We keep being asked for an end-of-line pallet wrapper, and I'd like our own: an automatic rotary arm machine, where the load stands still and the film goes round it, with a top press, a top sheet unit and its own stretch of roller conveyor. Plan on 60 a year. It goes in dry warehouses and links to customers' conveyors with roller tops at 400 mm. Pallets are 800 x 1,200 and 1,000 x 1,200 mm, fed lengthwise. Loads go up to 1,200 x 1,200 mm and 1,500 kg, and stand 600 to 1,800 mm high with the pallet. I want 40 loads an hour with a sheet on each, and the sheet hanging at least 300 mm down the two sides along its width.

Film comes on standard reels, 500 mm high, 230 mm across, 76 mm core, up to 20 kg. Stretch should be settable from 150 to 300% without changing parts. The machine must start, cut and seal down the film by itself. If whatever holds the film head up breaks, the head may drop 100 mm at most. Sites give us a bay 4.6 m wide across the line, 4.5 m under the roof beams, and a floor good for 3.5 tonnes of machine. Supply is 400 V three-phase with 8.2 kW connected, and air at 6 bar. The riggers have a forklift with 150 x 50 mm forks and no crane. Fence and control cabinet are a separate job.

We're a sheet-metal and tube welding shop, so stay with that and buy the rest. Remember that we have no edge-brushing machine and that our tumbler takes 300 mm at most. Deburring anything bigger is hand work.

## Design

**1. What the load fixes**

A 1,200 mm square load has its corners 849 mm from the centre, so everything that circles it must stay outside that. With rollers at 400 mm, load tops lie between 1,000 and 2,200 mm above the floor. Forty loads an hour leaves 90 s each.

I set the arm at 35 rpm (3.67 rad/s). Fourteen turns take 24 s and starting and stopping adds about 5 s. The sheet takes about 12 s, the press 6 s on the tallest load, the clamp 3 s and the conveyor 12 s. That makes about 60 s.

**2. A portal, set off centre**

A single column would have to stand outside the arm's 1,485 mm circle and carry the turning mass on a cantilever of over 1.5 m. The sheet unit would still need two rails. A four-leg portal of 160 x 160 x 5 mm S235 box sections gives both: its long beams are the rails. The arm's axis lies nearer the left legs, which leaves parking room for the sheet unit on the right.

The sheet reel lies low on that side. The right legs are only 1,940 mm apart inside, too tight for a 1,920 mm sheet and its cradle. They therefore stand on a wide bridge-shaped stand, with the reel partly under its beam.

The portal splits at 2,600 mm. The top frame has two fork pockets, 172 x 72 mm inside, on either side of its middle, so the forklift can set it on the legs.

**3. An arm that balances**

The arm is two 80 x 120 x 4 mm tubes under a slewing ring, with the mast at 1,300 mm. The tail carries fourteen 20 mm plates and their tray: 283 kg centred at 1,260 mm, or 356 kg m. Without them a force of 356 x 13.4 = 4.8 kN would swing round the portal. A 1,000 mm tail would need about 445 kg for the same effect. The long one still turns within the carriage's circle. Six plates lie on the tray and eight under it, so the threaded rods that hold them end at 3,309 mm, about 20 mm below the trolleys' belts. With seven above, the rods would reach 0.4 mm into the belts.

A couple remains, because the carriage hangs far below the weights. The carriage, about 146 kg with its reel, pulls outward with 146 x 1.3 x 13.4 = 2.5 kN. At 2.1 m below the mast joint that is 5.3 kNm, or about 80 MPa in the two 100 x 60 x 4 mm uprights. It comes and goes with every load, so the fatigue life of the mast's welds must be worked out before release. I estimate 7 kNm at the slewing ring with the mast included. Only a second hanging mast would cancel it.

A 3 kW gearmotor drives the toothed ring by belt, 44 to 220 teeth, and gives 760 Nm at the arm. With an estimated inertia of 940 kg m², run-up takes 940 x 3.67 / 760 = 4.5 s. Power and signals pass through a slip ring on the axis.

**4. Film at the speed of the corners**

At 35 rpm the load's corners draw film at up to 3.67 x 0.849 = 3.1 m/s. The fast roller, 100 mm across at 700 rpm, delivers 3.7 m/s.

A fixed gear pair between the stretch rollers would be simpler, but each new stretch would need new gears. Two 1.1 kW inverter motors set the ratio electrically: for 150 to 300% the slow roller runs at 280 down to 175 rpm. A roller on a load cell reads the tension.

The decks are 10 mm 5052 aluminium, to keep the circling mass low. The reel goes on its mandrel from below, so the carriage must be raised to change it.

**5. Lifting the carriage, and catching it**

A 0.75 kW brake gearmotor on the mast head pulls the carriage by a 50 mm AT10 belt. It gives 2.77 kN against 146 x 9.81 = 1.43 kN of weight. Eight wheels run on the uprights.

A motor brake can't hold a carriage whose belt has parted. The taut belt therefore holds a sprung pawl out of a rack on the mast, and if it slackens the pawl swings in. The rack is S690QL with notches every 35 mm over the whole travel, and the pawl is 450 HB wear steel. I expect a drop of about 50 mm. A switch sees the pawl move and stops the drives.

**6. A press that folds under the arm**

The pad must reach loads 600 mm high, 1,000 mm above the floor, yet park above the sheet unit's cross shaft. Parked at 2,722 mm, it has to travel at least 1,722 mm. An upright cylinder on its plate, whose top is at 2,780 mm, would reach 4,502 mm even without end caps, past the 4.5 m limit. A pantograph folds to 144 mm between its end pivots. It hangs from a fixed tube through the slewing ring, so it stays still while the arm turns. Its own weight presses, about 0.5 kN. The winch lifts 78 Nm / 52.5 mm = 1.5 kN.

The pad is 1,140 mm long and ends 30 mm inside a 1,200 mm load. At 1,260 mm it would stand out by as much at each end, and the top turns would catch it.

**7. Drawing the sheet across**

Two trolleys on the long beams are driven by belts from one cross shaft, so they can't skew. The drive gives 620 N. Taking 300 kg, rolling and 1 m/s² need about 390 N.

The gripper bar climbs two racks with pinions on one shaft: 1.1 kN for about 50 kg. Its grippers dip between the pickup plates, take the sheet's edge and draw it over the load, and a hot wire cuts it. Meanwhile the arm is parked at the left with the carriage down.

Two stops in the cradle, 1,930 mm apart, keep the 1,920 mm reel in line with the wire. Without them the cradle would take reels of 2,800 mm, far wider than the wire can cut.

**8. Conveyor and film clamp**

Rollers at 135 mm pitch put eight or nine under a 1,200 mm pallet, or up to 1.8 kN each at 1,500 kg. The longest span between feet is 2,430 mm. Each 5 mm channel sees 7.5 kN x (2.430/4 - 1.2/8) = 3.4 kNm, about 80 MPa at the bolt holes. The drive pushes with 68 Nm / 38 mm = 1.8 kN, against some 0.75 kN at 5% rolling resistance.

The drive's motor lies along the channel and goes on after the rollers, as it covers the bolts of two. The last feet stand inward of it, so three rollers lie beyond them. These bend each channel by 0.9 kN x (0.135 + 0.27 + 0.405) m = 0.7 kNm.

A photo-eye on a strap between the channels stops the pallet under the axis. It looks up between two rollers, as the film would catch on one beside the load. It sees the pallet 110 mm before its place, and the drive slows from 0.28 m/s over that way; the stop is to be tested. The controls keep the arm parked until the pallet stands over the eye.

Two air-driven arms rise beside the conveyor to pinch and cut the film. Lowered, their tops lie at 406 mm, beside the pallet's path and under the carriage.

**9. Making 60 a year**

- **Frames:** sawn tube and laser-cut plate, welded and then powder coated. Sixty a year doesn't pay for casting patterns.
- **Long beams:** folded troughs with welded lids, so the laser cuts the fork pockets before folding.
- **Sheet unit's guides, gripper bar and holder, and the conveyor channels:** hot-dip galvanised, with vent holes where welded plates close a tube.
- **Edges:** brushed by hand to R0.3 before bending, welding and coating. The pawl and its feeler are small enough to tumble.
- **Turned and milled pieces:** kept to shafts, rollers, belt grips, the catch block and the like.
- **Long pieces:** the chain guard has one round hole to place it and slots for the rest.
- **Bought:** slewing ring, slip ring, motors, belts, bearings, rails, racks, conveyor rollers and air parts.

**10. Assembly, cables and service**

1. Anchor the left legs and the stand, then set the top frame on them by forklift, with the sleeves on its forks.
2. Fit the slewing ring, arm drive, belt and centre tube, then the arm with its counterweights and the slip ring.
3. Build the carriage on a bench, slide it up the mast from below and bolt on the stop bar. Fit and tighten the lift belt, then the pawl's feeler.
4. Hang the mast and the press. Fit the sheet unit, holder and cradle.
5. Slide in the conveyor with its film clamp.
6. Run cables and air up the front right leg and over the top beams. Cable chains serve the carriage and the gripper bar.

The arm's belt is endless, so changing it means propping and unbolting the arm.

**11. Check against the brief**

- **Load size:** met. The carriage clears a centred load's corners by about 120 mm. The conveyor's motor lies along the channel, where its top comes to 335 + 70 = 405 mm, under the load. Upright it would stand 580 mm from the middle, 20 mm inside the path of a 1,200 mm wide load.
- **Load height:** met. The pad reaches down to 872 mm, and the raised grippers clear 2,440 mm.
- **1,500 kg:** channels and drive hold by the sums; the bought rollers' rating, at 1.8 kN each, is to be confirmed with their supplier, and the foot brackets are to be load-tested.
- **40 loads an hour:** to be tested; estimated 60 s for the tallest loads. The lowest need about 12 s more for the press, but fewer turns.
- **Sheet overhang:** met across the sheet's width, (1,920 - 1,200) / 2 = 360 mm.
- **Reel:** met for height, diameter and weight. The core's fit is open: a 76 mm core has no play on the 76 mm mandrel, and a 76.2 mm one only 0.2 mm. The mandrel must be turned smaller and tried on customers' reels.
- **Stretch range:** met by roller speeds; film behaviour to be tested.
- **Start, cut and seal the film:** missed. The heated pad lies on the reel's side of the wire, so the load's tail is cut but not sealed. The jaws also span only 420 mm of the 500 mm film. Pad and wire must change places, and the pad must weld the tail to film already round the load, since the jaws now close on a single layer at least 110 mm outside it. The reel's end must stay gripped, and both jaws must outreach the film, which lengthens their arms. The weld is to be tested, on 800 mm wide loads too.
- **Drop under 100 mm:** to be tested for a broken or loosened belt. The tooth is estimated at 320 MPa. The rack's yield is 690 / 320 = 2.2 times that, where S355 would leave only 11%. The first machine gets a drop test. Missed for a failed shaft, brake or belt bracket, which the catch doesn't answer. A second pawl, tripped by the carriage's speed and not by the belt, must catch those within 100 mm too; its trip speed and tooth load are to be worked out, and it gets a drop test of its own.
- **Bay:** met, 4,117 mm wide and 4,087 mm high.
- **Mass:** 2.6 t budgeted, nearer 3 t with the balanced arm; within 3.5 t, to be weighed.
- **Supply:** not shown for the power drawn at once, and missed if the 8.2 kW covers everything connected; the buyer must say which counts. The motors' rated outputs and the heaters alone add up to 8.2 kW. Motor losses and the cabinet's 24 V supply, up to 0.24 kW, come on top. The controls therefore keep the conveyor, press and sheet unit still while the arm turns, and fetch the sheet's edge while the conveyor runs. Wrapping itself uses motors rated at 5.95 kW. At about 80% efficiency and with the seal bar warm, it draws 5.95 / 0.8 + 0.2 + 0.24 = 7.9 kW. That leaves 4% on a guessed efficiency, so the sum must be redone with the makers' losses, and the real draw is to be measured. If it's over, the arm or stretch drives must be held to less power; if everything connected counts, they need smaller motors. Air is met: cylinders and grippers are rated at 6 bar.
- **Forklift:** the pockets fit the forks' section. The top frame's middle lies 1,130 mm in, too near the tips of the common 1,200 mm forks. Two sleeves of welded 5 mm sheet therefore come with the machine. They are 1,800 mm long, 154 x 54 mm inside and 164 x 64 mm outside, pass the 172 x 72 mm pockets and are pinned behind the forks' heels. The fuller one carries 4.5 kN, which bends it at the fork's tip by 4.5 x 1,130 / 1,800 x 0.6 m = 1.7 kNm, or 35 MPa. The truck's capacity at that reach and height must still be checked against the frame's 690 kg and the sleeves' 31 kg each. How the forks raise the arm and the mast to their bolts is still open; a lifting frame for each has to be designed.

Other weak spots:

- The press has no guide and can swing across the conveyor. It must get one.
- A centred 1,000 mm pallet passes 5 mm from the chain guard, which stands 6 mm above the rollers. There are no side guides, so the machine is set 25 mm to the left of the customer's line and must be fed straight. That leaves 30 mm on either side of the pallet, and the carriage still clears the widest load by about 100 mm.

The model that follows has neither the second pawl nor the new film jaws, and the fork sleeves, the lifting frames and the press's guide aren't drawn in it. I won't release it until pawl, jaws and mandrel are put right, the fatigue life of the mast's welds is worked out, and the sleeves, frames and guide are drawn; the power lock comes with the cabinet.

design.py (build123d, millimetres) builds the pieces and their assembly, and ends with product, the parts list, where each made piece names the folder of its shop programs. Its other words: bodies: what moves as one, the first standing still; joins: how the copies of a body hold; joints: a tree, each at 0 in the pose drawn; stops: copies that meet at the end of a range; loops: pins that close a linkage; couples: gears, screws, belts and cables; followers: pushed along until they touch; springs: their two ends; cables: drawn only; order: each copy with the way it comes from, and how far; show: about six seconds of the product at work; bends: pressed aside as the other moves; carries: the load of its use; yearly: how many are made in a year; spec: the ratings, loads, sizes and flows of such a product; drives: what moves each axis; tools: tool points with their payload. Part 1 of 6:

FILE: design.py
"""Automatic rotary arm pallet wrapper with top press, top sheet unit and roller conveyor.

The origin lies on the floor under the arm's axis; x runs across the conveyor and y along it.
Arm, mast and carriage are laid out in the arm's frame: x outward along the arm, y to the side.
"""

import math
from functools import cache

from build123d import *


# Portal
LEG, LEG_WALL = 160, 5
LEFT_X, RIGHT_X, SIDE_Y = -1660, 2030, 1050  # centres of the legs
TOP_Z, SPLICE_Z = 3500, 2600
BEAM_Z, BEAM_LOW_Z = TOP_Z - LEG / 2, TOP_Z - LEG
INNER_Y, OUTER_Y = SIDE_Y - LEG / 2, SIDE_Y + LEG / 2
LEFT_FACE_X, RIGHT_FACE_X = LEFT_X + LEG / 2, RIGHT_X - LEG / 2
FOOT_W, FOOT_L, FOOT_T = 370, 420, 15
FLANGE, FLANGE_T, FLANGE_BOLTS = 230, 12, 190
HEAD_L = TOP_Z - LEG_WALL - SPLICE_Z - FLANGE_T
KNEE, KNEE_WALL, KNEE_L = 140, 4, 300  # its sides stand as 3 : 4 : 5
STAND, STAND_TOP_Z, STAND_END_Y = 180, 720, 1820
STAND_X = RIGHT_X + LEG / 2 - STAND / 2
FORK_W, FORK_H, FORK_WALL, FORK_PLAY, FORK_X, FORK_Z = 180, 80, 4, 0.6, 420, 3440  # pockets for a lift truck's forks
BRIDGE_T, BRIDGE_X, BRIDGE_END_X, BRIDGE_FLARE_Y = 12, 515, 600, 700
BRIDGE_TOP_Z, BRIDGE_WALL_T = BEAM_LOW_Z + BRIDGE_T, 5
BRIDGE_WALL_H = FORK_Z + FORK_H / 2 - BRIDGE_TOP_Z
RIB_Y, RIB_T = 250, 8
STOP_BUTTON_Z, STOP_BUTTON_HOLES = 1300, [(-20, -41), (20, 41)]
TRAY_X, TRAY_W, TRAY_Z, TRAY_L = 2210, 110, 1450, 2150
TRAY_BRACKET_ZS, BOX_BRACKET_ZS, LUG_T, EARTH_X = [1500, 2400, 2800, 3400], [1120, 1420], 6, 2130
TOP_TRAY_X, TOP_TRAY_Y, TOP_TRAY_L, TOP_TRAY_PADS = 490, -150, 1500, [870, 1485]
SHELF_L, SHELF_W, SHELF_H, SHELF_T = 650, 200, 150, 5
PANEL_Y, PANEL_W, PANEL_H = -1360, 170, 260
VALVE_HOLES = [(-68, 0), (68, 0)]

# Arm drive
ARM_ANGLE = -122
PARKED = -180 - ARM_ANGLE  # the turn that brings the mast to the left, clear of the sheet unit
RING_TEETH, DRIVE_TEETH, ARM_BELT_L, ARM_BELT_W = 220, 44, 2000, 50  # HTD 8M
RING_H, RING_STEP, RING_RACE, RING_BORE = 56, 8, 430, 300
RING_FIXED_R, RING_TURNING_R = 180, 245  # bolt circles
RING_BOLT_ANGLES = [half + angle for half in (0, 180) for angle in (-30, -10, 10, 30)]
RING_LOW_Z = BEAM_LOW_Z - RING_H - RING_STEP
ARM_BELT_Z = RING_LOW_Z + RING_H / 2 + 2
MOTOR_PLATE_W, MOTOR_PLATE_L, MOTOR_PLATE_T, MOTOR_SLOTS = 400, 260, 15, (330, 180)
ARM_MOTOR_Z, ARM_MOTOR_BOLTS, ARM_FLANGE_D, ARM_MOTOR_D, ARM_MOTOR_H = BRIDGE_TOP_Z + MOTOR_PLATE_T, 215, 250, 200, 720  # IEC flange FF215
JACK_Z = ARM_MOTOR_Z + 7  # a screw in the rib pushes the motor away
HOME_SENSOR_Y, HOME_REACH, HOME_FLAG, HOME_FLAG_WALL = 600, 40, 50, 3  # sees a flag on the arm's tail once a turn

# Arm and mast
HUB_D, HUB_T = 600, 20
ARM_W, ARM_H, ARM_WALL, ARM_Y, ARM_TAIL_X, ARM_CROSS_X = 80, 120, 4, 200, -1460, 330  # the tail ends within the carriage's circle
ARM_TOP_Z = RING_LOW_Z - HUB_T
ARM_Z, ARM_LOW_Z, ARM_GAP = ARM_TOP_Z - ARM_H / 2, ARM_TOP_Z - ARM_H, 2 * ARM_Y - ARM_W
WEIGHT_L, WEIGHT_T, WEIGHTS_ABOVE, WEIGHTS_BELOW, WEIGHT_TRAY_T, WEIGHT_BOLT_Y, WEIGHT_ROD_L = 400, 20, 6, 8, 20, 80, 350  # a stack on the tray, low enough for the trolleys' belts, and one under it balance mast, carriage and half a reel
WEIGHT_X = ARM_TAIL_X + WEIGHT_L / 2
SLIP_RING_D, SLIP_RING_BOLT_R, HUB_EARTH = 200, 113, (200, 0)
MAST_X, MAST_Y, MAST_D, MAST_W, MAST_WALL = 1300, 130, 100, 60, 4
MAST_LOW_Z, MAST_TOP_Z, MAST_FOOT_T = 480, 3168, 15
MAST_BACK_X, MAST_SIDE_Y = MAST_X - MAST_D / 2, MAST_Y + MAST_W / 2
WEB_W, WEB_T = 240, 3
JOINT_T, JOINT_W, JOINT_LOW_Z, JOINT_TOP_Z = 15, 472, 3000, 3312
JOINT_BOLTS = [(y, z) for y in (-120, 0, 120) for z in (3205, 3280)] + [(0, 3040), (-70, 3110), (70, 3110)]
JOINT_CABLE = (60, 3165)
ARM_END_X = MAST_BACK_X - 2 * JOINT_T
HOOD_T, HOOD_FRONT_X, HOOD_CORNER_X, HOOD_FRONT_Y, HOOD_SCREW_ZS = 4, 1400, 1350, 160, (3185, 3295)
HOOD_Y, HOOD_H = JOINT_W / 2 + HOOD_T, JOINT_TOP_Z - MAST_TOP_Z
GUSSET_W, GUSSET_H, GUSSET_T = JOINT_W / 2 - MAST_SIDE_Y, 270, 6
LIFT_SHAFT_Z, LIFT_BELT_Y, LIFT_BELT_W, LIFT_TEETH = 3240, -36, 50, 25  # AT10
LIFT_SHAFT_FROM, LIFT_SHAFT_TO, LIFT_GEAR_Y = -150, 475, 390
CHEEK_T, LIFT_FLANGE_HOLES = 10, [(x, y) for x in (-26, 26) for y in (-48, 48)]
LIFT_DOWN, LIFT_UP = 10, 1650
STOP_BAR_W, STOP_BAR_T = 60, 12
LIMIT_Y, LIMIT_ZS, SWITCH_REACH, EYE_REACH = 5, (1180, 2940), 78, 30  # the limit switches sense the belt grip without touching it, on the side away from the catch rack
DUCT_Y, DUCT_W, DUCT_D, DUCT_WALL, DUCT_LOW_Z, DUCT_TOP_Z, DUCT_SCREW_ZS = 60, 70, 40, 2, 2145, 2990, (2200, 2940)

# Parts that several axes share
SHAFT, KEY_W, KEY_H, KEY_L, KEY_DEPTH, KEY_RISE = 25, 8, 7, 32, 4, 3.3  # DIN 6885
HUB_BORE, SHAFT_CHAMFER = SHAFT + 0.02, 1  # H7
UNIT_BOLTS, UNIT_FLANGE_T, UNIT_H, UNIT_LOCK_Z = 99, 12, 36, 31  # UCFT205
HUB_OUTSIDE, HUB_L = 50, 16  # hubs of pulleys and pinions
WHEEL_D, WHEEL_W, WHEEL_REACH, ECCENTRIC, GLIDE_T, GLIDE_STUD = 60, 25, 30, 1, 10, 24
BUFFER_D, BUFFER_H, BUFFER_STUD, STOP_REACH, STOP_T = 40, 30, 23, 22, 10  # end stops
WELD_NUTS = {8: (14, 6.5, 10.5), 10: (17, 8, 12.5)}  # DIN 929: flats, height, hole
RIVET_HOLE, RIVET_HEAD = 11, 1.5  # blind rivet nut M8
SMALL_BUSHING, LARGE_BUSHING = 25, 50  # holes for cable bushings
ACCESS = 12  # passes the head of a cap screw M6
SLOT_L = 11  # slots for M5 screws take up the length tolerance of long pieces
EDGE_BREAK = 0.3  # laser-cut edges are brushed round before bending, welding and coating; they are drawn square
VENT = 14  # lets the zinc bath into a welded tube and out again
PLAY = 0.05  # between a wheel or glide and its track, as their studs are set
IDLER_RISE, IDLER_BRACKET_W, IDLER_BRACKET_T, IDLER_BOLTS = 100, 90, 12, [(50, -25), (50, 25)]
TAKE_UP = 5  # a return pulley swings so far each way on its eccentric hub
MAST_CHAIN, SHEET_CHAIN = (60, 26, 40), (50, 38, 45)  # cable chains: width, depth, pitch
GEAR_FLANGE_HOLES = [(x, y) for x in (-30, 30) for y in (-30, 30)]
BELTS = {"5M": (5, 0.57, 1.8), "8M": (8, 0.69, 3), "AT10": (10, 0.92, 2.7)}  # pitch, tips under the pitch line, back

# Film carriage
DECK_Z, DECK_T, SPACER_L, LID_T = 1020, 10, 105, 10
LID_Z = DECK_Z + DECK_T + SPACER_L
LID_TOP_Z = LID_Z + LID_T
DECK_R, DECK_CORNER, DECK_FLAT, DECK_BACK_X, DECK_ANGLES = 1483, 110, 10, 975, (-18.5, 14)
DECK_SIDES = [math.copysign((DECK_R - DECK_CORNER) * math.sin(math.radians(abs(a))) + DECK_FLAT * math.cos(math.radians(a)) + DECK_CORNER, a) for a in DECK_ANGLES]
WINDOW_X, WINDOW_L, WINDOW_W = 1295, 140, 336  # the mast passes through both plates
BAND_T, BAND_LIP, BAND_SCREW_XS, BACK_SCREW_YS = 2, 4, (1010, 1200), (-480, -50, 400)
PLATE_MID_ZS = (DECK_Z + DECK_T / 2, LID_Z + LID_T / 2)
SIDE_L, SIDE_T, SIDE_SCREW_XS, SIDE_EDGE_ZS = 224, 15, (-85, 85), (555, 610, 880, 935, 990)
SIDE_LOW_Z = MAST_LOW_Z - MAST_FOOT_T + BUFFER_H + LIFT_DOWN
SIDE_PLATE_Y, TROLLEY_WHEEL_ZS = MAST_SIDE_Y + GLIDE_T + SIDE_T / 2, (570, 970)
TIE_H, TIE_T, FRONT_PANEL_T, FRONT_PANEL_ZS = 100, 6, 2, (500, 910)
CLAMP_X, CLAMP_W, CLAMP_T, CLAMP_TOP_Z = 1400, 100, 8, 1315
CLAMP_PLATE_L, CLAMP_PLATE_T, CLAMP_SCREW_X, TOOTH_GAP_D = 140, 12, 45, 3.5
SPACER_D, SPACERS = 25, [(CLAMP_X, LIFT_BELT_Y - 25), (CLAMP_X, LIFT_BELT_Y + 25), (1010, -290), (1330, -500), (1010, 400), (1330, 390), (1150, -60)]
ROLLER_D, CORE_D, CORE_WALL, ROLLER_LOW_Z, ROLLER_L, ROLLER_SHAFT_TOP_Z = 100, 80, 5, 445, 510, 1185
STRETCH_BELT_Z, STRETCH_BELT_W, MOTOR_TEETH, STRETCH_MOTOR_BOLTS = 1111, 25, 24, 100  # HTD 5M; IEC 80 B14
STRETCH = [((1345, -285), 72, 700, -123), ((1215, -310), 48, 565, -145)]  # slow, fast: place, teeth, belt length, way to the motor
# The film passes three idlers, winds in an S round the slow and the fast roller, and leaves by an idler, the sensing roller and two more idlers.
IDLERS, IDLER_D, IDLER_TOP_Z, IDLER_L = [(1440, 213), (1449, -192), (1281, -236), (1300, -378), (1110, -400), (1050, -500)], 45, 962, 520
SENSING, SENSING_TOP_Z, SENSING_L, CELL_H, CELL_BOLTS = (1215, -445), 905, 380, 70, 56  # it bears on the middle of the stretched film
REEL, REEL_D, REEL_H, REEL_CORE, REEL_LOW_Z = (1200, 392), 230, 500, 76.2, 440  # standard reel, 3 inch core
MANDREL_LOW_Z, MANDREL_L, CAP_TOP_Z = 478, 470, 470
SOCKET_D, SOCKET_L, SOCKET_SCREWS = 60, 40, 42
POST_AT, POST_W, POST_L, POST_T = (1160, -520), 64, 570, 4
FLAP_W, FLAP_ZS, FLAP_Y = 125, (910, 1180), 428
BOARD_AT, BOARD_L, BOARD_W, BOARD_T, BOARD_HOLES, STANDOFF_L = (1090, 90), 80, 50, 1.6, (70, 40), 10
TERMINALS_AT, DECK_EARTH, SENSOR_HOLE = (1150, 250), (1153, 335), (1215, -496)

# Fall catch, between the carriage's decks: the taut lift belt holds a sprung pawl out of a rack on the mast
CATCH_RACK_W, CATCH_RACK_T, CATCH_PITCH, CATCH_DEPTH, CATCH_ROOT_R, CATCH_NOTCHES = 40, 10, 35, 12, 1.5, 50
CATCH_RACK_X, CATCH_RACK_Y = MAST_X + MAST_D / 2, MAST_W / 2 - MAST_Y + CATCH_RACK_T / 2  # on the inner face of an upright, its tips flush with the front
PAWL_X, PAWL_Y, PAWL_Z, CATCH_ROOT_DROP = 1370, CATCH_RACK_Y + 1.5, 1115, 78.3
PAWL_SWING, PAWL_SEATED = 18, 20  # the spring swings it against a tooth's back, and the load draws it on into the root
PAWL_L, PAWL_W, PAWL_T, PAWL_NOSE_X, PAWL_NOSE_L, PAWL_R, PAWL_BORE, PAWL_NIB = 79, 30, 10, -5, 40, 2, 12.2, 6
CATCH_L, CATCH_W, CATCH_CHEEK, CATCH_WALL, CATCH_SCREW_XS = 90, 60, 12, 26, (20, 60)
CATCH_SLOT_W, CATCH_SLOT_D, CATCH_BAY_DROP, CATCH_BAY_D, CATCH_BAY_R = PAWL_T + 1, 34.5, 18, 45, 9
CATCH_SPRING_D, CATCH_SPRING_WIRE, CATCH_SPRING_COILS, CATCH_SPRING_L, CATCH_SPRING_FREE = 16, 1.4, 8, 25, 52
CATCH_POCKET, CATCH_SPRING_DROP, SLACK_SWITCH_DROP, SLACK_SWITCH_REACH = 17.5, 32, 60, 58  # drops count down from the pawl's pivot
FEELER_W, FEELER_T, FEELER_DROP, FEELER_CRANK, FEELER_SCREW_X, FEELER_SCREW_PITCH = 30, 3, 59, 18, 5, 14

# Top press
CENTRE_D, CENTRE_BORE, CENTRE_LOW_Z, CENTRE_SCREWS = 80, LARGE_BUSHING, 3060, 65
CENTRE_PLATE_L, CENTRE_PLATE_W, CENTRE_PLATE_T, CENTRE_BOLTS = 240, 140, 12, (200, 70)
SLIP_CABLE_Y = -90
DRUM_D, DRUM_FLANGE_D, DRUM_W, ROPE_D, WINCH_Z, WINCH_WALL_Y = 100, 130, 50, 5, 3470, 60
WINCH_X = (DRUM_D + ROPE_D) / 2
LINK_L, LINK_W, LINK_T, LINK_RISE, APEX_Z = 690, 40, 8, 36, 2986
LINK_X = math.sqrt(LINK_L**2 - LINK_RISE**2)
FOOT_PIN_Z = APEX_Z - 4 * LINK_RISE
BUSH_D, BUSH_FLANGE, PIN_D, YOKE_Y, YOKE_T = 14, 1, 12, 88.5, 8
LINK_GAP = BUSH_FLANGE + 0.5
INNER_LINK_Y, OUTER_LINK_Y = YOKE_Y + LINK_GAP + LINK_T / 2, YOKE_Y + 2 * LINK_GAP + 1.5 * LINK_T
PLATEN_W, PLATEN_L, PLATEN_T, PLATEN_TOP_Z, PAD_T = 680, 1140, 3, 2780, 55
RUNNER_Y, RUNNER_W, RUNNER_H, RUNNER_L, SPINE_W, SPINE_H = 450, 50, 100, 500, 100, 30
PRESS_STROKE, EYE_BOLT_H = 1850, 36

# Top sheet unit
TROLLEY_X, TROLLEY_L, TROLLEY_T, TROLLEY_LOW_Z, TROLLEY_WHEEL_X, TROLLEY_GLIDE_Z = 1560, 400, 8, 3262, 150, 45
COVER_L, COVER_T, COVER_Y, COVER_LOW_Z, COVER_SCREWS = 570, 2, 1210, 3345, (320, 80)
TRAVERSE_LEFT, TRAVERSE_RIGHT, TRAVERSE_STOP_Z = 2580, 10, 3450
TRAVERSE_X, TRAVERSE_BELT_Y, TRAVERSE_BELT_W, TRAVERSE_TEETH, TORQUE_PLATE_Y = -1470, 905, 30, 70, 400  # HTD 8M
BELT_POST, GRIP_SCREW_Y = 80, 24
HANGER_L, HANGER_W, HANGER_WALL, HANGER_Y, HANGER_LOW_Z = 100, 80, 6, 1095, 2480
GUIDE, GUIDE_WALL, GUIDE_LOW_Z, GUIDE_TOP_Z, GUIDE_BOLT_ZS = 50, 5, 945, 3240, (2700, 2860, 3020, 3180)
GUIDE_X = TROLLEY_X + HANGER_L / 2 + GUIDE / 2
GUIDE_FACE_X = GUIDE_X + GUIDE / 2
TIE_BAR, TIE_BAR_Z, TIE_END_T, TIE_BOLT_Z = 40, 2620, 6, 40
SHEET_DOWN, SHEET_UP = 1460, 60
RAIL_LOW_Z, RAIL_L, RAIL_HOLE_ZS = 995, 1610, [25 + 60 * k for k in range(27)]  # profile rail 20
RAIL_SCREW_ZS = RAIL_HOLE_ZS[::2]
BLOCK_Z, BLOCK_L, BLOCK_H, BLOCK_HOLES = 2500, 92, 30, [(x, y) for x in (-25, 25) for y in (-16, 16)]
MODULE, PINION_TEETH, RACK, RACK_X, RACK_BELOW, RACK_TEETH = 2, 30, 20, 1635, 238, 253
RACK_SCREW_ZS, RACK_SCREW_X = [45 + 300 * k for k in range(6)], 8
SHEET_SHAFT_X, SHEET_SHAFT_Z = RACK_X + RACK - MODULE + MODULE * PINION_TEETH / 2, 2610
RACK_Y, RACK_LOW_Z = HANGER_Y - GUIDE / 2 - RACK / 2, SHEET_SHAFT_Z - RACK_BELOW * math.pi * MODULE
SHEET_SHAFT_END_Y = RACK_Y + RACK / 2 - 2
SLIDER_Y, SLIDER_T, SLIDER_LOW_Z, SLIDER_TOP_Z, SLIDER_XS, SLIDER_OUT_Y = 1015, 10, 2440, 2690, (1635, 1785), 1135
SHEET_X, SHEET_W, SHEET_T, SHEET_TOP_Z, SHEET_LOW_Z = 1745, 1920, 0.5, 2410, 935
BAR, BAR_WALL, BAR_Z, GRIPPER_YS = 50, 3, 2515, (-680, 340, 680)
VALVE_PLATE_XS, VALVE_PLATE_TOP_Z, VALVE_PLATE_T, SLIDER_VALVES = (1665, 1892), 2880, 5, (1812, 2800)
STRAP_XS, STRAP_Y, STRAP_Z, STRAP_H, STRAP_T, SENSOR_ARM_X, SENSOR_ARM_Z = (1340, 1720), 1215, 2670, 80, 3, 1150, 2510
SHEET_DUCT_X, SHEET_DUCT_W, SHEET_DUCT_D, SHEET_DUCT_ZS, SHEET_DUCT_BOLTS = 1505, 110, 60, (2325, 3255), [(1540, 2530), (1540, 3060)]
CHAIN_LOOP_XS, CHAIN_LOOP_Z, CHAIN_START_Z, CHAIN_END_Z = (1471, 1685), 1720, 2365, 2470
CHAIN_SCREW_DROP, SHEET_CHAIN_Y, TROLLEY_CABLE = 15, -SLIDER_OUT_Y - VALVE_PLATE_T - 25, (1490, 3550)
HOLDER_Z, HOLDER_L, HOLDER_W, HOLDER_H, NIP_BAR, NIP_GAP, HOLDER_END_T = 850, 2700, 80, 60, 40, 10, 8
PICKUP_W, PICKUP_H, PICKUP_T, PICKUP_YS = 250, 100, 1.5, [-1190 + 340 * k for k in range(8)]  # the grippers dip between these plates
WIRE_Y, WIRE_OUT, WIRE_RISE, NIP_STRIP_W = 988, 20, 155, 16
ROD_D, ROD_LOW_Z, ROD_L, ROD_REACH, ROD_BLOCK_ZS = 40, 560, 1040, 60, (760, 940)
ROD_X = RIGHT_FACE_X - ROD_REACH
ROD_BLOCK_L, ROD_BLOCK_W, ROD_BLOCK_H, ROD_BLOCK_SCREWS = 90, 76, 40, [(-29, 8), (29, 8)]
CRADLE_X, CRADLE_Y, CRADLE_RAIL_X, CRADLE_RAIL_Z, CRADLE_END_T, CRADLE_FOOT_X = 1930, 1432, 120, 300, 8, 75
SHEET_REEL_D, SHEET_REEL_Z, CRADLE_ROLLER_D, CRADLE_ROLLER_X = 130, 465, 60, 55
CRADLE_ROLLER_Z = SHEET_REEL_Z - math.sqrt(((SHEET_REEL_D + CRADLE_ROLLER_D) / 2) ** 2 - CRADLE_ROLLER_X**2)

# Conveyor
CONVEYOR_Y, CONVEYOR_L, CONVEYOR_PITCH, CONVEYOR_TOP_Z, CONVEYOR_ROLLER_D, END_ROLLER_D = -2650, 4860, 135, 400, 76, 50
AXLE_Z = CONVEYOR_TOP_Z - CONVEYOR_ROLLER_D / 2
END_ROLLER_Y, *ROLLER_YS = [CONVEYOR_Y + CONVEYOR_PITCH * (k + 0.5) for k in range(CONVEYOR_L // CONVEYOR_PITCH - 1)]
END_ROLLER_Z, DRIVE_Z = CONVEYOR_TOP_Z - END_ROLLER_D / 2 - 10, 335
DRIVE_Y = ROLLER_YS[-1] + math.sqrt(CONVEYOR_PITCH**2 - (AXLE_Z - DRIVE_Z) ** 2)
CHANNEL_X, CHANNEL_W, CHANNEL_T, CHANNEL_LOW_Z, CHANNEL_TOP_Z = 555, 45, 5, 250, 404
CHAIN_XS, SPROCKET_R, SPROCKET_TEETH = (-538, -516), 37, 13  # 10B-1, from roller to roller in two rows
FOOT_YS = [ROLLER_YS[k] for k in (0, 6, 24, 30)]  # the last ones leave room for the motor
FOOT_X, FOOT_NUT_Z, FOOT_NUT_L, FOOT_NUT_W, FOOT_NUT_T = 640, 249, 112, 50, 20  # the feet are wound out to the floor of the portal
BRACKET_W, BRACKET_D, BRACKET_T, BRACKET_ZS, CROSS_Z, CROSS_BOLT_Y = 120, 105, 4, (261, 393), 276, 42
CROSS_W, CROSS_H, CROSS_END_T = 50, 25, 8
GUARD_SCREW_YS, CHAIN_GUARD_T = [CONVEYOR_Y + 90 + 780 * k for k in range(7)], 2
EYE_Y = -2560
PALLET_EYE_Y, EYE_STRAP_Z, EYE_STRAP_W, EYE_STRAP_H = ROLLER_YS[14] + CONVEYOR_PITCH / 2, 305, 60, 43  # between two rollers, 110 before the pallet's front end is in place

# Film clamp and sealer, lowered beside the conveyor
TRAY_WALL_X, CLAMP_TRAY_L, CLAMP_TRAY_T, CLAMP_TRAY_BOLTS = -740, 840, 6, (-300, 0, 300)
PIVOT_Y, PIVOT_Z, CRANK, JAW_ARM_L, JAW_SCREW_XS = 60, 345, 40, 560, (160, 520)
CYLINDER_X, CYLINDER_L, JAW_L, JAW_W, JAW_H, JAW_STRIP_T = TRAY_WALL_X + 25, 350, 420, 20, 65, 5

# The load
PALLET_W, PALLET_L, PALLET_H, LOAD_TOP_Z, INFEED = 1000, 1200, 144, 2020, 1400
PRESS_DOWN = PLATEN_TOP_Z - PLATEN_T - PAD_T - LOAD_TOP_Z

X, Y, Z = Vector(1, 0, 0), Vector(0, 1, 0), Vector(0, 0, 1)
ARM = Rot(0, 0, ARM_ANGLE)
BOTH = (-1, 1)
ON_FLOOR = (Align.CENTER, Align.CENTER, Align.MIN)
HANGING = (Align.CENTER, Align.CENTER, Align.MAX)


def at(x, y, z, up=Z, along=None):
    """A place, with the piece's z toward up and its x toward along."""
    return Location(Plane((x, y, z), along or (X if abs(up.X) < 0.5 else Y), up))


def polar(radius, degrees, centre=(0, 0)):
    return centre[0] + radius * math.cos(math.radians(degrees)), centre[1] + radius * math.sin(math.radians(degrees))


def corners(width, length, centre=(0, 0)):
    return [(centre[0] + i * width / 2, centre[1] + j * length / 2) for i in BOTH for j in BOTH]


def chain_screws(width):
    return [way * (width / 2 - 7) for way in BOTH]


def tip_radius(belt, teeth):
    pitch, under, _ = BELTS[belt]
    return teeth * pitch / math.tau - under


def centre_distance(belt, length, large, small):
    large, small = (teeth * BELTS[belt][0] / math.pi for teeth in (large, small))
    b = length / 4 - math.pi * (large + small) / 8
    return b + math.sqrt(b * b - (large - small) ** 2 / 8)


ARM_MOTOR_Y = -centre_distance("8M", ARM_BELT_L, RING_TEETH, DRIVE_TEETH)
STRETCH_SPANS = [centre_distance("5M", length, teeth, MOTOR_TEETH) for _, teeth, length, _ in STRETCH]
STRETCH_MOTORS = [polar(span, way, place) for span, (place, _, _, way) in zip(STRETCH_SPANS, STRETCH)]
LIFT_IDLER_Z = MAST_LOW_Z + IDLER_RISE
LIFT_BELT_X = MAST_X + tip_radius("AT10", LIFT_TEETH) + BELTS["AT10"][2] + PLAY  # where the clamp meets the belt's back
TRAVERSE_IDLER_X = RIGHT_FACE_X - IDLER_RISE
TRAVERSE_BELT_Z = BEAM_Z + tip_radius("8M", TRAVERSE_TEETH) + BELTS["8M"][2] + PLAY
TROLLEY_TOP_Z = TRAVERSE_BELT_Z + BELT_POST + TROLLEY_T


# Sections and features that many pieces share


def box_section(width, height, wall):
    with BuildSketch() as section:
        RectangleRounded(width, height, 2 * wall)
        RectangleRounded(width - 2 * wall, height - 2 * wall, wall, mode=Mode.SUBTRACT)
    return section.sketch


def ring_section(outside, inside):
    with BuildSketch() as section:
        Circle(outside / 2)
        Circle(inside / 2, mode=Mode.SUBTRACT)
    return section.sketch


def bent_section(points, thickness):
    """Sheet folded along a centre line, with the press brake's inside radius."""
    with BuildSketch() as section:
        with BuildLine():
            FilletPolyline(*points, radius=thickness * (1.5 if thickness < 6 else 1.75 if thickness < 10 else 2.25))
        trace(line_width=thickness)
    return section.sketch


def outline(points, radius=0):
    with BuildSketch() as section:
        Polygon(*points, align=None)
        if radius:
            fillet(section.vertices(), radius)
    return section.sketch


def plate_outline(x0, x1, y0, y1, radius=3):
    return outline([(x0, y0), (x1, y0), (x1, y1), (x0, y1)], radius)


def loop_section(circles, grow):
    """What a belt encloses round its wheels, given counter-clockwise as (x, y, radius)."""
    normals = []
    for (x0, y0, r0), (x1, y1, r1) in zip(circles, circles[1:] + circles[:1]):
        normals.append(math.degrees(math.atan2(y1 - y0, x1 - x0) - math.acos((r0 - r1) / math.hypot(x1 - x0, y1 - y0))))
    with BuildSketch() as section:
        with BuildLine():
            for k, (x, y, r) in enumerate(circles):
                CenterArc((x, y), r + grow, normals[k - 1], (normals[k] - normals[k - 1]) % 360)
                *onward, onward_r = circles[(k + 1) % len(circles)]
                Line(polar(r + grow, normals[k], (x, y)), polar(onward_r + grow, normals[k], onward))
        make_face()
    return section.sketch


def holes(d, points, plane=Plane.XY, depth=None):
    """Holes square to the plane: right through, or as deep as depth to each side of it."""
    with Locations(plane):
        with Locations(*points):
            Hole(d / 2, depth)


def screw_slots(d, points, plane=Plane.XY, depth=10):
    """Slots along the plane's y, as deep as depth to each side of it."""
    with BuildSketch(plane) as slots:
        with Locations(*points):
            SlotOverall(SLOT_L, d, rotation=90)
    extrude(slots.sketch, amount=depth, both=True, mode=Mode.SUBTRACT)


def tube_screw_holes(d, points, plane, width):
    """The screws bear on the tube's far wall, and their heads pass the wall that the plane faces."""
    holes(d, points, plane)
    holes(ACCESS, points, plane.offset(width / 2), width / 2)


def block(x0, x1, y0, y1, z0, z1, mode=Mode.ADD):
    with Locations(((x0 + x1) / 2, (y0 + y1) / 2, (z0 + z1) / 2)):
        Box(abs(x1 - x0), abs(y1 - y0), abs(z1 - z0), mode=mode)


def disc(d, z0, z1, plane=Plane.XY, centre=(0, 0), mode=Mode.ADD):
    with Locations(plane):
        with Locations((*centre, (z0 + z1) / 2)):
            Cylinder(d / 2, abs(z1 - z0), mode=mode)


def revolved(points):
    """Turns a profile of (radius, z) about the z axis."""
    revolve(Plane.XZ * outline(points), Axis.Z)


def tooth_gaps(belt):
    """Their width and their places along a belt grip."""
    pitch = BELTS[belt][0]
    count = CLAMP_PLATE_L // pitch + 1
    return 0.75 * pitch, [pitch * (k - (count - 1) / 2) for k in range(count)]


def keyed_bore(bore, key_w=KEY_W, key_rise=KEY_RISE):
    holes(bore, [(0, 0)], depth=500)
    block(0, bore / 2 + key_rise, -key_w / 2, key_w / 2, -500, 500, Mode.SUBTRACT)


def keyways(seats):
    with BuildSketch(Plane.YZ.offset(SHAFT / 2 - KEY_DEPTH)) as slots:
        with Locations(*[(0, z) for z in seats]):
            SlotOverall(KEY_L, KEY_W, rotation=90)
    extrude(slots.sketch, amount=KEY_H, mode=Mode.SUBTRACT)


def shaft_slot(middle, shaft=(0, 0), width=SHAFT + 7):
    """An open slot that lets a shaft in to its place."""
    with BuildSketch() as slot:
        with Locations(shaft):
            SlotCenterPoint(middle, (0, 0), width)
    extrude(slot.sketch, amount=CHEEK_T, both=True, mode=Mode.SUBTRACT)


def tapped_end(d, z, depth, way):
    """The profile of a blind tapped hole in the end at z, from its mouth to the drill's point."""
    return [(d / 2, z), (d / 2, z + way * depth), (0.42 * d, z + way * depth), (0, z + way * (depth + 0.25 * d))]


def mitred(start, start_slope, end, end_slope):
    """Keeps what lies between two saw cuts, which meet the z axis at start and end and slope with x."""
    split(bisect_by=Plane((0, 0, start), z_dir=(-start_slope, 0, 1)), keep=Keep.TOP)
    split(bisect_by=Plane((0, 0, end), z_dir=(-end_slope, 0, 1)), keep=Keep.BOTTOM)


def wedge_cuts(width, length):
    """The saw cuts of a 3 : 4 : 5 brace whose long side starts at z = 0."""
    return width / 2 * 3 / 4, 3 / 4, length - width / 2 * 4 / 3, -4 / 3


# Portal


def make_foot_plate():
    with BuildPart() as plate:
        extrude(plate_outline(-FOOT_W / 2, FOOT_W / 2, -FOOT_L / 2, FOOT_L / 2, 10), amount=FOOT_T)
        holes(18, corners(FOOT_W - 70, FOOT_L - 70))  # for M16 floor anchors
    return plate.part


LEFT_LEG_L, RIGHT_LEG_L = SPLICE_Z - FLANGE_T - FOOT_T, SPLICE_Z - FLANGE_T - STAND_TOP_Z


def make_left_leg():
    with BuildPart() as leg:
        extrude(box_section(LEG, LEG, LEG_WALL), amount=LEFT_LEG_L)
        holes(4, [(-x, STOP_BUTTON_Z - FOOT_T + z) for x, z in STOP_BUTTON_HOLES], Plane.XZ.offset(-LEG / 2), 10)
    return leg.part


def make_right_leg():
    with BuildPart() as leg:
        extrude(box_section(LEG, LEG, LEG_WALL), amount=RIGHT_LEG_L)
        holes(4, [(-x, STOP_BUTTON_Z - STAND_TOP_Z + z) for x, z in STOP_BUTTON_HOLES], Plane.XZ.offset(-LEG / 2), 10)
        holes(RIVET_HOLE, [(y, z + rise - STAND_TOP_Z) for z in ROD_BLOCK_ZS for y, rise in ROD_BLOCK_SCREWS], Plane.YZ.offset(-LEG / 2), 10)
    return leg.part


def make_splice_flange():
    with BuildPart() as flange:
        extrude(plate_outline(-FLANGE / 2, FLANGE / 2, -FLANGE / 2, FLANGE / 2, 15), amount=FLANGE_T)
        holes(13.5, corners(FLANGE_BOLTS, FLANGE_BOLTS))
        holes(100, [(0, 0)])  # vents the leg
    return flange.part


def make_leg_head():
    with BuildPart() as head:
        extrude(box_section(LEG, LEG, LEG_WALL), amount=HEAD_L)
    return head.part


def make_leg_cap():
    with BuildPart() as cap:
        extrude(plate_outline(-LEG / 2, LEG / 2, -LEG / 2, LEG / 2, 2 * LEG_WALL), amount=LEG_WALL)
    return cap.part


def make_stop_lug():
    """Welded on by its edge at -x; a buffer stands on z = 0 and faces what it stops."""
    with BuildPart() as lug:
        with BuildSketch() as shape:
            Rectangle(2 * STOP_REACH, 2 * STOP_REACH)
            fillet(shape.vertices().group_by(Axis.X)[-1], 10)
        extrude(amount=-STOP_T)
        holes(8, [(0, 0)])
    return lug.part


def long_beam(side):
    """A folded trough under a welded lid, so that the laser cuts the fork pockets"""
    mid = (LEG - LEG_WALL) / 2
    with BuildPart() as beam:
        section = bent_section([(-mid, LEG / 2 - LEG_WALL), (-mid, -mid), (mid, -mid), (mid, LEG / 2 - LEG_WALL)], LEG_WALL)
        extrude(Plane.YZ.offset(LEFT_FACE_X) * section, amount=RIGHT_FACE_X - LEFT_FACE_X, dir=X)
        with BuildSketch(Plane.XZ):
            with Locations(*[(way * FORK_X, FORK_Z + FORK_PLAY / 2 - BEAM_Z) for way in BOTH]):
                RectangleRounded(FORK_W + FORK_PLAY, FORK_H + FORK_PLAY, 2 * FORK_WALL)
        extrude(amount=LEG, both=True, mode=Mode.SUBTRACT)
        holes(WELD_NUTS[10][2], [(TRAVERSE_X + way * UNIT_BOLTS / 2, 0) for way in BOTH], Plane.XZ.offset(side * LEG / 2), 10)
    return beam.part


def make_front_beam():
    return long_beam(-1)


def make_rear_beam():
    return long_beam(1)


def make_beam_lid():
    with BuildPart() as lid:
        extrude(plate_outline(LEFT_FACE_X, RIGHT_FACE_X, -LEG / 2, LEG / 2, 0), amount=LEG_WALL)
    return lid.part


def make_left_beam():
    with BuildPart() as beam:
        extrude(box_section(LEG, LEG, LEG_WALL), amount=INNER_Y, both=True)
    return beam.part


TRAVERSE_BRACKET_Y = TRAVERSE_BELT_Y - TRAVERSE_BELT_W / 2 - 5


def make_right_beam():
    """Its z runs along the conveyor and its y points down."""
    with BuildPart() as beam:
        extrude(box_section(LEG, LEG, LEG_WALL), amount=INNER_Y, both=True)
        holes(WELD_NUTS[10][2], [(height, side * (TRAVERSE_BRACKET_Y - reach)) for side in BOTH for reach, height in IDLER_BOLTS], Plane.YZ.offset(-LEG / 2), 10)
        holes(5, [(TOP_TRAY_X + TOP_TRAY_PADS[1] - RIGHT_X, TOP_TRAY_Y)], Plane.XZ.offset(LEG / 2), 10)
    return beam.part


def make_knee_brace():
    with BuildPart() as brace:
        extrude(box_section(KNEE, KNEE, KNEE_WALL), amount=KNEE_L)
        mitred(*wedge_cuts(KNEE, KNEE_L))
    return brace.part


STAND_MID_Y, STAND_POST_L = STAND_END_Y - STAND / 2, STAND_TOP_Z - STAND / 2 - FOOT_T


def make_stand_beam():
    with BuildPart() as beam:
        extrude(box_section(STAND, STAND, LEG_WALL), amount=STAND_END_Y, both=True)
        mitred(-STAND_MID_Y, -1, STAND_MID_Y, 1)
    return beam.part


def make_stand_post():
    with BuildPart() as post:
        extrude(box_section(STAND, STAND, LEG_WALL), amount=STAND_TOP_Z)
        mitred(0, 0, STAND_POST_L, 1)
    return post.part


def make_fork_tube():
    with BuildPart() as tube:
        extrude(box_section(FORK_W, FORK_H, FORK_WALL), amount=OUTER_Y, both=True)
    return tube.part


def make_bridge_plate():
    edge = [(BRIDGE_END_X, -INNER_Y), (BRIDGE_X, -BRIDGE_FLARE_Y), (BRIDGE_X, BRIDGE_FLARE_Y), (BRIDGE_END_X, INNER_Y)]
    with BuildPart() as plate:
        extrude(outline(edge + [(-x, -y) for x, y in edge]), amount=BRIDGE_T)
        holes(CENTRE_D + 2, [(0, 0)])
        holes(17.5, [polar(RING_FIXED_R, 15 + 30 * k) for k in range(12)])
        holes(12, corners(*CENTRE_BOLTS) + corners(*MOTOR_SLOTS, (0, ARM_MOTOR_Y)))
        holes(150, [(0, ARM_MOTOR_Y)])  # the drive pulley passes through
        holes(SMALL_BUSHING, [(0, SLIP_CABLE_Y)])
        holes(18, [(0, HOME_SENSOR_Y)])  # M18 x 1
    return plate.part


def make_bridge_wall():
    x, flare = BRIDGE_X - BRIDGE_WALL_T / 2, BRIDGE_END_X - BRIDGE_X - 2
    end = INNER_Y - BRIDGE_WALL_T / 2 * math.sin(math.atan2(flare, INNER_Y - BRIDGE_FLARE_Y))
    with BuildPart() as wall:
        section = bent_section([(x + flare, -end), (x, -BRIDGE_FLARE_Y), (x, BRIDGE_FLARE_Y), (x + flare, end)], BRIDGE_WALL_T)
        extrude(section, amount=BRIDGE_WALL_H, dir=Z)
    return wall.part


def make_bridge_rib():
    """Stiffens the seat of the slewing ring, and steps under the fork tubes"""
    inner, outer, step = FORK_X - FORK_W / 2, BRIDGE_X - BRIDGE_WALL_T, FORK_Z - FORK_H / 2 - BRIDGE_TOP_Z
    half = [(outer, 0), (outer, step), (inner, step), (inner, BRIDGE_WALL_H)]
    with BuildPart() as rib:
        extrude(outline(half + [(-x, y) for x, y in reversed(half)]), amount=RIB_T / 2, both=True)
        holes(8, [(0, JACK_Z - BRIDGE_TOP_Z)])
    return rib.part


def make_tray_bracket():
    with BuildPart() as bracket:
        extrude(plate_outline(-150, 50, -15, 15), amount=LUG_T)
        holes(6, [(0, 0), (EARTH_X - TRAY_X, 0)])
    return bracket.part


def make_valve_shelf():
    """A trough on the right beam for the valves of the sheet unit; its lip carries the top tray."""
    side, top = (SHELF_W - SHELF_T) / 2, SHELF_H - SHELF_T / 2
    with BuildPart() as shelf:
        section = bent_section([(-side, SHELF_H - 40), (-side, SHELF_T / 2), (side, SHELF_T / 2), (side, top), (side - 60, top)], SHELF_T)
        extrude(Plane.YZ * section, amount=SHELF_L, dir=-X)
        holes(5, [(x - SHELF_L / 2, y - 25) for x, y in VALVE_HOLES], depth=10)
        holes(5, [(TOP_TRAY_X + TOP_TRAY_PADS[0] - RIGHT_FACE_X, side - 40)], Plane.XY.offset(SHELF_H), 10)
    return shelf.part


def make_valve_panel():
    with BuildPart() as panel:
        extrude(plate_outline(-PANEL_W / 2, PANEL_W / 2, 0, PANEL_H), amount=LUG_T)
        holes(5, [(x, y + PANEL_H / 2 + 30) for x, y in VALVE_HOLES])
    return panel.part


def make_torque_plate():
    """Holds the traverse gearmotor, whose shaft drops into the slot."""
    with BuildPart() as plate:
        extrude(plate_outline(LEFT_FACE_X - TRAVERSE_X, 55, -60, 60), amount=CHEEK_T)
        shaft_slot((0, 40))
        holes(9, GEAR_FLANGE_HOLES)
    return plate.part


def make_motor_plate():
    """Slides in its slots to tighten the arm's belt"""
    with BuildPart() as plate:
        extrude(plate_outline(-MOTOR_PLATE_W / 2, MOTOR_PLATE_W / 2, -MOTOR_PLATE_L / 2, MOTOR_PLATE_L / 2, 10), amount=MOTOR_PLATE_T)
        holes(180.4, [(0, 0)])  # spigot of flange FF215
        holes(12, [polar(ARM_MOTOR_BOLTS / 2, 45 + 90 * k) for k in range(4)])
        with BuildSketch():
            with Locations(*corners(*MOTOR_SLOTS)):
                SlotOverall(36, 13.5, rotation=90)
        extrude(amount=MOTOR_PLATE_T, mode=Mode.SUBTRACT)
    return plate.part


# Arm and mast


def make_hub_plate():
    with BuildPart() as plate:
        extrude(ring_section(HUB_D, SLIP_RING_D + 4), amount=HUB_T)
        holes(17.5, [polar(RING_TURNING_R, angle) for angle in RING_BOLT_ANGLES])
        holes(8, [polar(SLIP_RING_BOLT_R, 45 + 90 * k) for k in range(4)])
        holes(6, [HUB_EARTH])
    return plate.part


def make_arm_beam():
    with BuildPart() as beam:
        extrude(box_section(ARM_W, ARM_H, ARM_WALL), amount=ARM_END_X - ARM_TAIL_X)
    return beam.part


def make_arm_cross_tube():
    with BuildPart() as tube:
        extrude(box_section(ARM_W, ARM_W, ARM_WALL), amount=ARM_GAP / 2, both=True)
    return tube.part


def make_weight_tray():
    with BuildPart() as tray:
        extrude(plate_outline(-WEIGHT_L / 2, WEIGHT_L / 2, -ARM_GAP / 2, ARM_GAP / 2), amount=WEIGHT_TRAY_T)
        holes(16, [(0, way * WEIGHT_BOLT_Y) for way in BOTH])
    return tray.part


def make_counterweight():
    with BuildPart() as weight:
        extrude(plate_outline(-WEIGHT_L / 2, WEIGHT_L / 2, 10 - ARM_GAP / 2, ARM_GAP / 2 - 10, 15), amount=WEIGHT_T)
        holes(17.5, [(0, way * WEIGHT_BOLT_Y) for way in BOTH])
    return weight.part


def make_home_flag():
    with BuildPart() as flag:
        extrude(box_section(HOME_FLAG, HOME_FLAG, HOME_FLAG_WALL), amount=HOME_FLAG / 2, both=True)
    return flag.part


def joint_outline():
    """Of the two plates that join arm and mast, about the mast's top: y is height."""
    low, top, step = JOINT_LOW_Z - MAST_TOP_Z, JOINT_TOP_Z - MAST_TOP_Z, ARM_LOW_Z - MAST_TOP_Z - 10
    half = [(MAST_SIDE_Y, low), (JOINT_W / 2, step), (JOINT_W / 2, top)]
    return outline(half + [(-x, y) for x, y in reversed(half)], 3)


def make_arm_end_plate():
    with BuildPart() as plate:
        extrude(joint_outline(), amount=JOINT_T)
        holes(13.5, [(y, z - MAST_TOP_Z) for y, z in JOINT_BOLTS])
        holes(LARGE_BUSHING, [(JOINT_CABLE[0], JOINT_CABLE[1] - MAST_TOP_Z)])
    return plate.part


def make_mast_back_plate():
    with BuildPart() as plate:
        extrude(joint_outline(), amount=JOINT_T)
        holes(12, [(y, z - MAST_TOP_Z) for y, z in JOINT_BOLTS])
        holes(LARGE_BUSHING, [(JOINT_CABLE[0], JOINT_CABLE[1] - MAST_TOP_Z)])
        for side in BOTH:
            holes(8, [(z - MAST_TOP_Z, JOINT_T / 2) for z in HOOD_SCREW_ZS], Plane.YZ.offset(side * JOINT_W / 2), 24)
    return plate.part


def make_mast_upright():
    with BuildPart() as upright:
        extrude(box_section(MAST_D, MAST_W, MAST_WALL), amount=MAST_TOP_Z - MAST_LOW_Z)
    return upright.part


def make_mast_web():
    with BuildPart() as web:
        extrude(plate_outline(-WEB_W / 2, WEB_W / 2, 0, JOINT_LOW_Z - MAST_LOW_Z), amount=WEB_T)
        holes(18, [(LIMIT_Y, z - MAST_LOW_Z) for z in LIMIT_ZS])  # M18 x 1
        holes(6.6, [(DUCT_Y + DUCT_W / 2 - 12, z - MAST_LOW_Z) for z in DUCT_SCREW_ZS])
        holes(5.5, [(DUCT_Y + y, DUCT_LOW_Z - CHAIN_SCREW_DROP - MAST_LOW_Z) for y in chain_screws(MAST_CHAIN[0])])
    return web.part


LIFT_BRACKET_Y = LIFT_BELT_Y + LIFT_BELT_W / 2 + 5


def make_mast_foot():
    with BuildPart() as foot:
        extrude(plate_outline(1 - MAST_D / 2, MAST_D / 2 - 1, 1 - MAST_SIDE_Y, MAST_SIDE_Y - 1, 8), amount=MAST_FOOT_T)
        holes(10, [(x, LIFT_BRACKET_Y + reach) for reach, x in IDLER_BOLTS] + [(0, side * MAST_Y) for side in BOTH])
    return foot.part


LIFT_STOP_Y = MAST_SIDE_Y + STOP_REACH


def make_stop_bar():
    """Bolted under the mast once the carriage is on it, and carries the lower buffers."""
    with BuildPart() as bar:
        extrude(plate_outline(-STOP_BAR_W / 2, STOP_BAR_W / 2, -LIFT_STOP_Y - 16, LIFT_STOP_Y + 16, 15), amount=STOP_BAR_T)
        holes(11, [(0, side * MAST_Y) for side in BOTH])
        holes(8, [(0, side * LIFT_STOP_Y) for side in BOTH])
    return bar.part


def make_mast_gusset():
    with BuildPart() as gusset:
        extrude(outline([(0, 0), (0, -GUSSET_H), (8, -GUSSET_H), (GUSSET_W, -20), (GUSSET_W, 0)]), amount=GUSSET_T / 2, both=True)
    return gusset.part


def make_head_floor():
    with BuildPart() as floor:
        extrude(plate_outline(-MAST_D / 2, MAST_D / 2 - 8, -GUSSET_W / 2, GUSSET_W / 2), amount=GUSSET_T)
    return floor.part


def make_head_cheek():
    """Carries one bearing of the lift shaft, which slides into the slot from the front."""
    with BuildPart() as cheek:
        extrude(plate_outline(-MAST_D / 2, MAST_D / 2 - 5, MAST_TOP_Z - LIFT_SHAFT_Z, 68), amount=CHEEK_T / 2, both=True)
        shaft_slot((40, 0))
        holes(10, [(0, way * UNIT_BOLTS / 2) for way in BOTH])
    return cheek.part


def hood_line(inset):
    """The hood's plan, about the mast's middle."""
    half = [(-MAST_D / 2 - JOINT_T, inset - HOOD_Y), (HOOD_CORNER_X - MAST_X - inset, inset - HOOD_Y), (HOOD_FRONT_X - MAST_X - inset, -HOOD_FRONT_Y)]
    return half + [(x, -y) for x, y in reversed(half)]


def make_hood():
    with BuildPart() as hood:
        extrude(bent_section(hood_line(HOOD_T / 2), HOOD_T), amount=HOOD_H, dir=Z)
        holes(9, [(-MAST_D / 2 - JOINT_T / 2, z - MAST_TOP_Z) for z in HOOD_SCREW_ZS], Plane.XZ)
        holes(WELD_NUTS[8][2], [(x, LIFT_SHAFT_Z - MAST_TOP_Z + z) for x, z in LIFT_FLANGE_HOLES], Plane.XZ.offset(-HOOD_Y), 10)
        with BuildSketch(Plane.XZ.offset(-HOOD_Y)):
            with Locations((-50, LIFT_SHAFT_Z - MAST_TOP_Z)):
                SlotCenterToCenter(100, SHAFT + 7)
        extrude(amount=10, both=True, mode=Mode.SUBTRACT)
    return hood.part


def make_hood_lid():
    with BuildPart() as lid:
        extrude(outline(hood_line(0), 6), amount=WEB_T)
    return lid.part


def make_mast_duct():
    with BuildPart() as duct:
        extrude(box_section(DUCT_D, DUCT_W, DUCT_WALL), amount=DUCT_TOP_Z - DUCT_LOW_Z)
        tube_screw_holes(6.6, [(DUCT_W / 2 - 12, z - DUCT_LOW_Z) for z in DUCT_SCREW_ZS], Plane.YZ, DUCT_D)
    return duct.part


def make_idler_bracket():
    """For the return pulleys of the lift and the traverse."""
    mid = IDLER_BRACKET_T / 2
    with BuildPart() as bracket:
        extrude(Plane.XZ * bent_section([(90, mid), (mid, mid), (mid, IDLER_RISE + 30)], IDLER_BRACKET_T), amount=IDLER_BRACKET_W / 2, both=True)
        holes(11, IDLER_BOLTS, depth=IDLER_BRACKET_T)
        holes(13.5, [(TAKE_UP, IDLER_RISE)], Plane.YZ, IDLER_BRACKET_T)
    return bracket.part


def keyed_shaft(start, end, seats):
    with BuildPart() as shaft:
        disc(SHAFT, start, end)
        chamfer(shaft.edges().filter_by(GeomType.CIRCLE), SHAFT_CHAMFER)
        keyways(seats)
    return shaft.part


def key_seat(belt_width):
    """How far a pulley's key lies from the belt's middle, toward the hub."""
    return belt_width / 2 + 2.5 + HUB_L - KEY_L / 2


LIFT_SHAFT = (LIFT_SHAFT_FROM, LIFT_SHAFT_TO, [LIFT_BELT_Y + key_seat(LIFT_BELT_W), LIFT_GEAR_Y])


def make_lift_shaft():
    return keyed_shaft(*LIFT_SHAFT)

# Film carriage; its plates and covers have their origin on the arm's axis, like their front arc


def deck_outline(grow=0):
    with BuildSketch() as section:
        with BuildLine():
            CenterArc((0, 0), DECK_R + grow, DECK_ANGLES[0], DECK_ANGLES[1] - DECK_ANGLES[0])
            for way, angle, side in zip(BOTH, DECK_ANGLES, DECK_SIDES):
                arc_end = polar(DECK_R + grow, angle)
                corner_start = polar(DECK_FLAT, angle + way * 90, arc_end)
                centre = polar(-DECK_CORNER - grow, angle, corner_start)
                Line(arc_end, corner_start)
                CenterArc(centre, DECK_CORNER + grow, angle, way * 90 - angle)
                Line((centre[0], side + way * grow), (DECK_BACK_X, side + way * grow))
            Line((DECK_BACK_X, DECK_SIDES[0] - grow), (DECK_BACK_X, DECK_SIDES[1] + grow))
        make_face()
    return section.sketch


STRETCH_UNIT_BOLTS = [(x, y + way * UNIT_BOLTS / 2) for (x, y), *_ in STRETCH for way in BOTH]
STRETCH_MOTOR_SCREWS = [polar(STRETCH_MOTOR_BOLTS / 2, 45 + 90 * k, motor) for motor in STRETCH_MOTORS for k in range(4)]
SIDE_SCREWS = [(MAST_X + x, side * SIDE_PLATE_Y) for side in BOTH for x in SIDE_SCREW_XS]
CELL_SCREWS = [polar(CELL_BOLTS / 2, angle, SENSING) for angle in (0, 180)]
POST_SCREWS = [(POST_AT[0] - 42, POST_AT[1] + y) for y in (-16, 16)]
SOCKET_SCREW_PLACES = [polar(SOCKET_SCREWS / 2, 90 + 120 * k) for k in range(3)]
REEL_SCREWS = [(REEL[0] + x, REEL[1] + y) for x, y in SOCKET_SCREW_PLACES]
TERMINAL_SCREWS = [(TERMINALS_AT[0] + x, TERMINALS_AT[1]) for x in (-70, 70)]
CATCH_FRONT_X, CATCH_SIDE_Y = -PAWL_W / 2, CATCH_SLOT_W / 2 + CATCH_CHEEK  # faces of the catch block, from the pawl's pivot
CATCH_WALL_Y = CATCH_SIDE_Y - CATCH_W + CATCH_WALL
CATCH_SCREWS = [(PAWL_X + x, PAWL_Y + CATCH_WALL_Y - CATCH_WALL / 2) for x in CATCH_SCREW_XS]


def carriage_plate(thickness):
    """What the deck and the motor deck have in common."""
    with BuildPart() as plate:
        extrude(deck_outline(), amount=thickness, dir=Z)
        extrude(plate_outline(WINDOW_X - WINDOW_L / 2, WINDOW_X + WINDOW_L / 2, -WINDOW_W / 2, WINDOW_W / 2, 8), amount=thickness, mode=Mode.SUBTRACT)
        holes(11, SPACERS + CATCH_SCREWS)
        holes(40, [place for place, *_ in STRETCH])
        holes(12, STRETCH_UNIT_BOLTS)  # the bearings shift in them to tighten the belts
        holes(5, [(y, thickness / 2) for y in BACK_SCREW_YS], Plane.YZ.offset(DECK_BACK_X), 14)
        for side in DECK_SIDES:
            holes(5, [(x, thickness / 2) for x in BAND_SCREW_XS], Plane.XZ.offset(-side), 14)
    return plate.part


def make_deck():
    with BuildPart() as deck:
        add(carriage_plate(DECK_T))
        holes(13.5, IDLERS + [REEL])
        holes(9, SIDE_SCREWS + CELL_SCREWS + POST_SCREWS + REEL_SCREWS)
        holes(6, [DECK_EARTH])
        holes(3, corners(*BOARD_HOLES, BOARD_AT))
        holes(5, TERMINAL_SCREWS)
        holes(SMALL_BUSHING, [SENSOR_HOLE])  # for the sensors' cables
    return deck.part


def make_motor_deck():
    with BuildPart() as deck:
        add(carriage_plate(LID_T))
        holes(80.3, STRETCH_MOTORS)  # spigots of IEC 80 B14
        holes(6.6, STRETCH_MOTOR_SCREWS)
        holes(LARGE_BUSHING, [TERMINALS_AT])  # for the cables
    return deck.part


def make_bumper():
    """The curved black band round the belts."""
    with BuildPart() as band:
        for grow, mode in ((BAND_T, Mode.ADD), (0, Mode.SUBTRACT)):
            extrude(Pos(0, 0, -BAND_LIP) * deck_outline(grow), amount=LID_TOP_Z - DECK_Z + 2 * BAND_LIP, dir=Z, mode=mode)
        for side in DECK_SIDES:
            holes(5.5, [(x, z - DECK_Z) for x in BAND_SCREW_XS for z in PLATE_MID_ZS], Plane.XZ.offset(-side), 5)
    return band.part


def make_back_cover():
    with BuildPart() as cover:
        extrude(plate_outline(*DECK_SIDES, -BAND_LIP, LID_TOP_Z - DECK_Z + BAND_LIP), amount=BAND_T)
        holes(5.5, [(y, z - DECK_Z) for y in BACK_SCREW_YS for z in PLATE_MID_ZS])
    return cover.part


def make_warning_flap():
    with BuildPart() as flap:
        extrude(plate_outline(FLAP_Y - FLAP_W / 2, FLAP_Y + FLAP_W / 2, FLAP_ZS[0] - DECK_Z, FLAP_ZS[1] - DECK_Z, 12), amount=BAND_T)
        holes(5.5, [(BACK_SCREW_YS[-1], z - DECK_Z) for z in PLATE_MID_ZS])
    return flap.part


def make_deck_spacer():
    r = SPACER_D / 2
    with BuildPart() as spacer:
        revolved(tapped_end(10, 0, 30, 1)[::-1] + [(r - 0.5, 0), (r, 0.5), (r, SPACER_L - 0.5), (r - 0.5, SPACER_L)] + tapped_end(10, SPACER_L, 30, -1))
    return spacer.part


TROLLEY_WHEEL_REACH = (MAST_D + WHEEL_D) / 2 + PLAY


def make_side_plate():
    """Hangs under the deck beside the mast and carries four wheels and two glides; y is height."""
    with BuildPart() as plate:
        extrude(plate_outline(-SIDE_L / 2, SIDE_L / 2, SIDE_LOW_Z - DECK_Z, 0), amount=SIDE_T / 2, both=True)
        holes(12.5, [(way * TROLLEY_WHEEL_REACH, z + ECCENTRIC - DECK_Z) for way in BOTH for z in TROLLEY_WHEEL_ZS])
        holes(8, [(0, z - DECK_Z) for z in TROLLEY_WHEEL_ZS])
        holes(8, [(x, 0) for x in SIDE_SCREW_XS], Plane.XZ, 24)
        for way in BOTH:
            holes(6, [(z - DECK_Z, 0) for z in SIDE_EDGE_ZS], Plane.YZ.offset(way * SIDE_L / 2), 18)
    return plate.part


TIE_PITCH, SIDE_OUT_Y = SIDE_EDGE_ZS[1] - SIDE_EDGE_ZS[0], SIDE_PLATE_Y + SIDE_T / 2
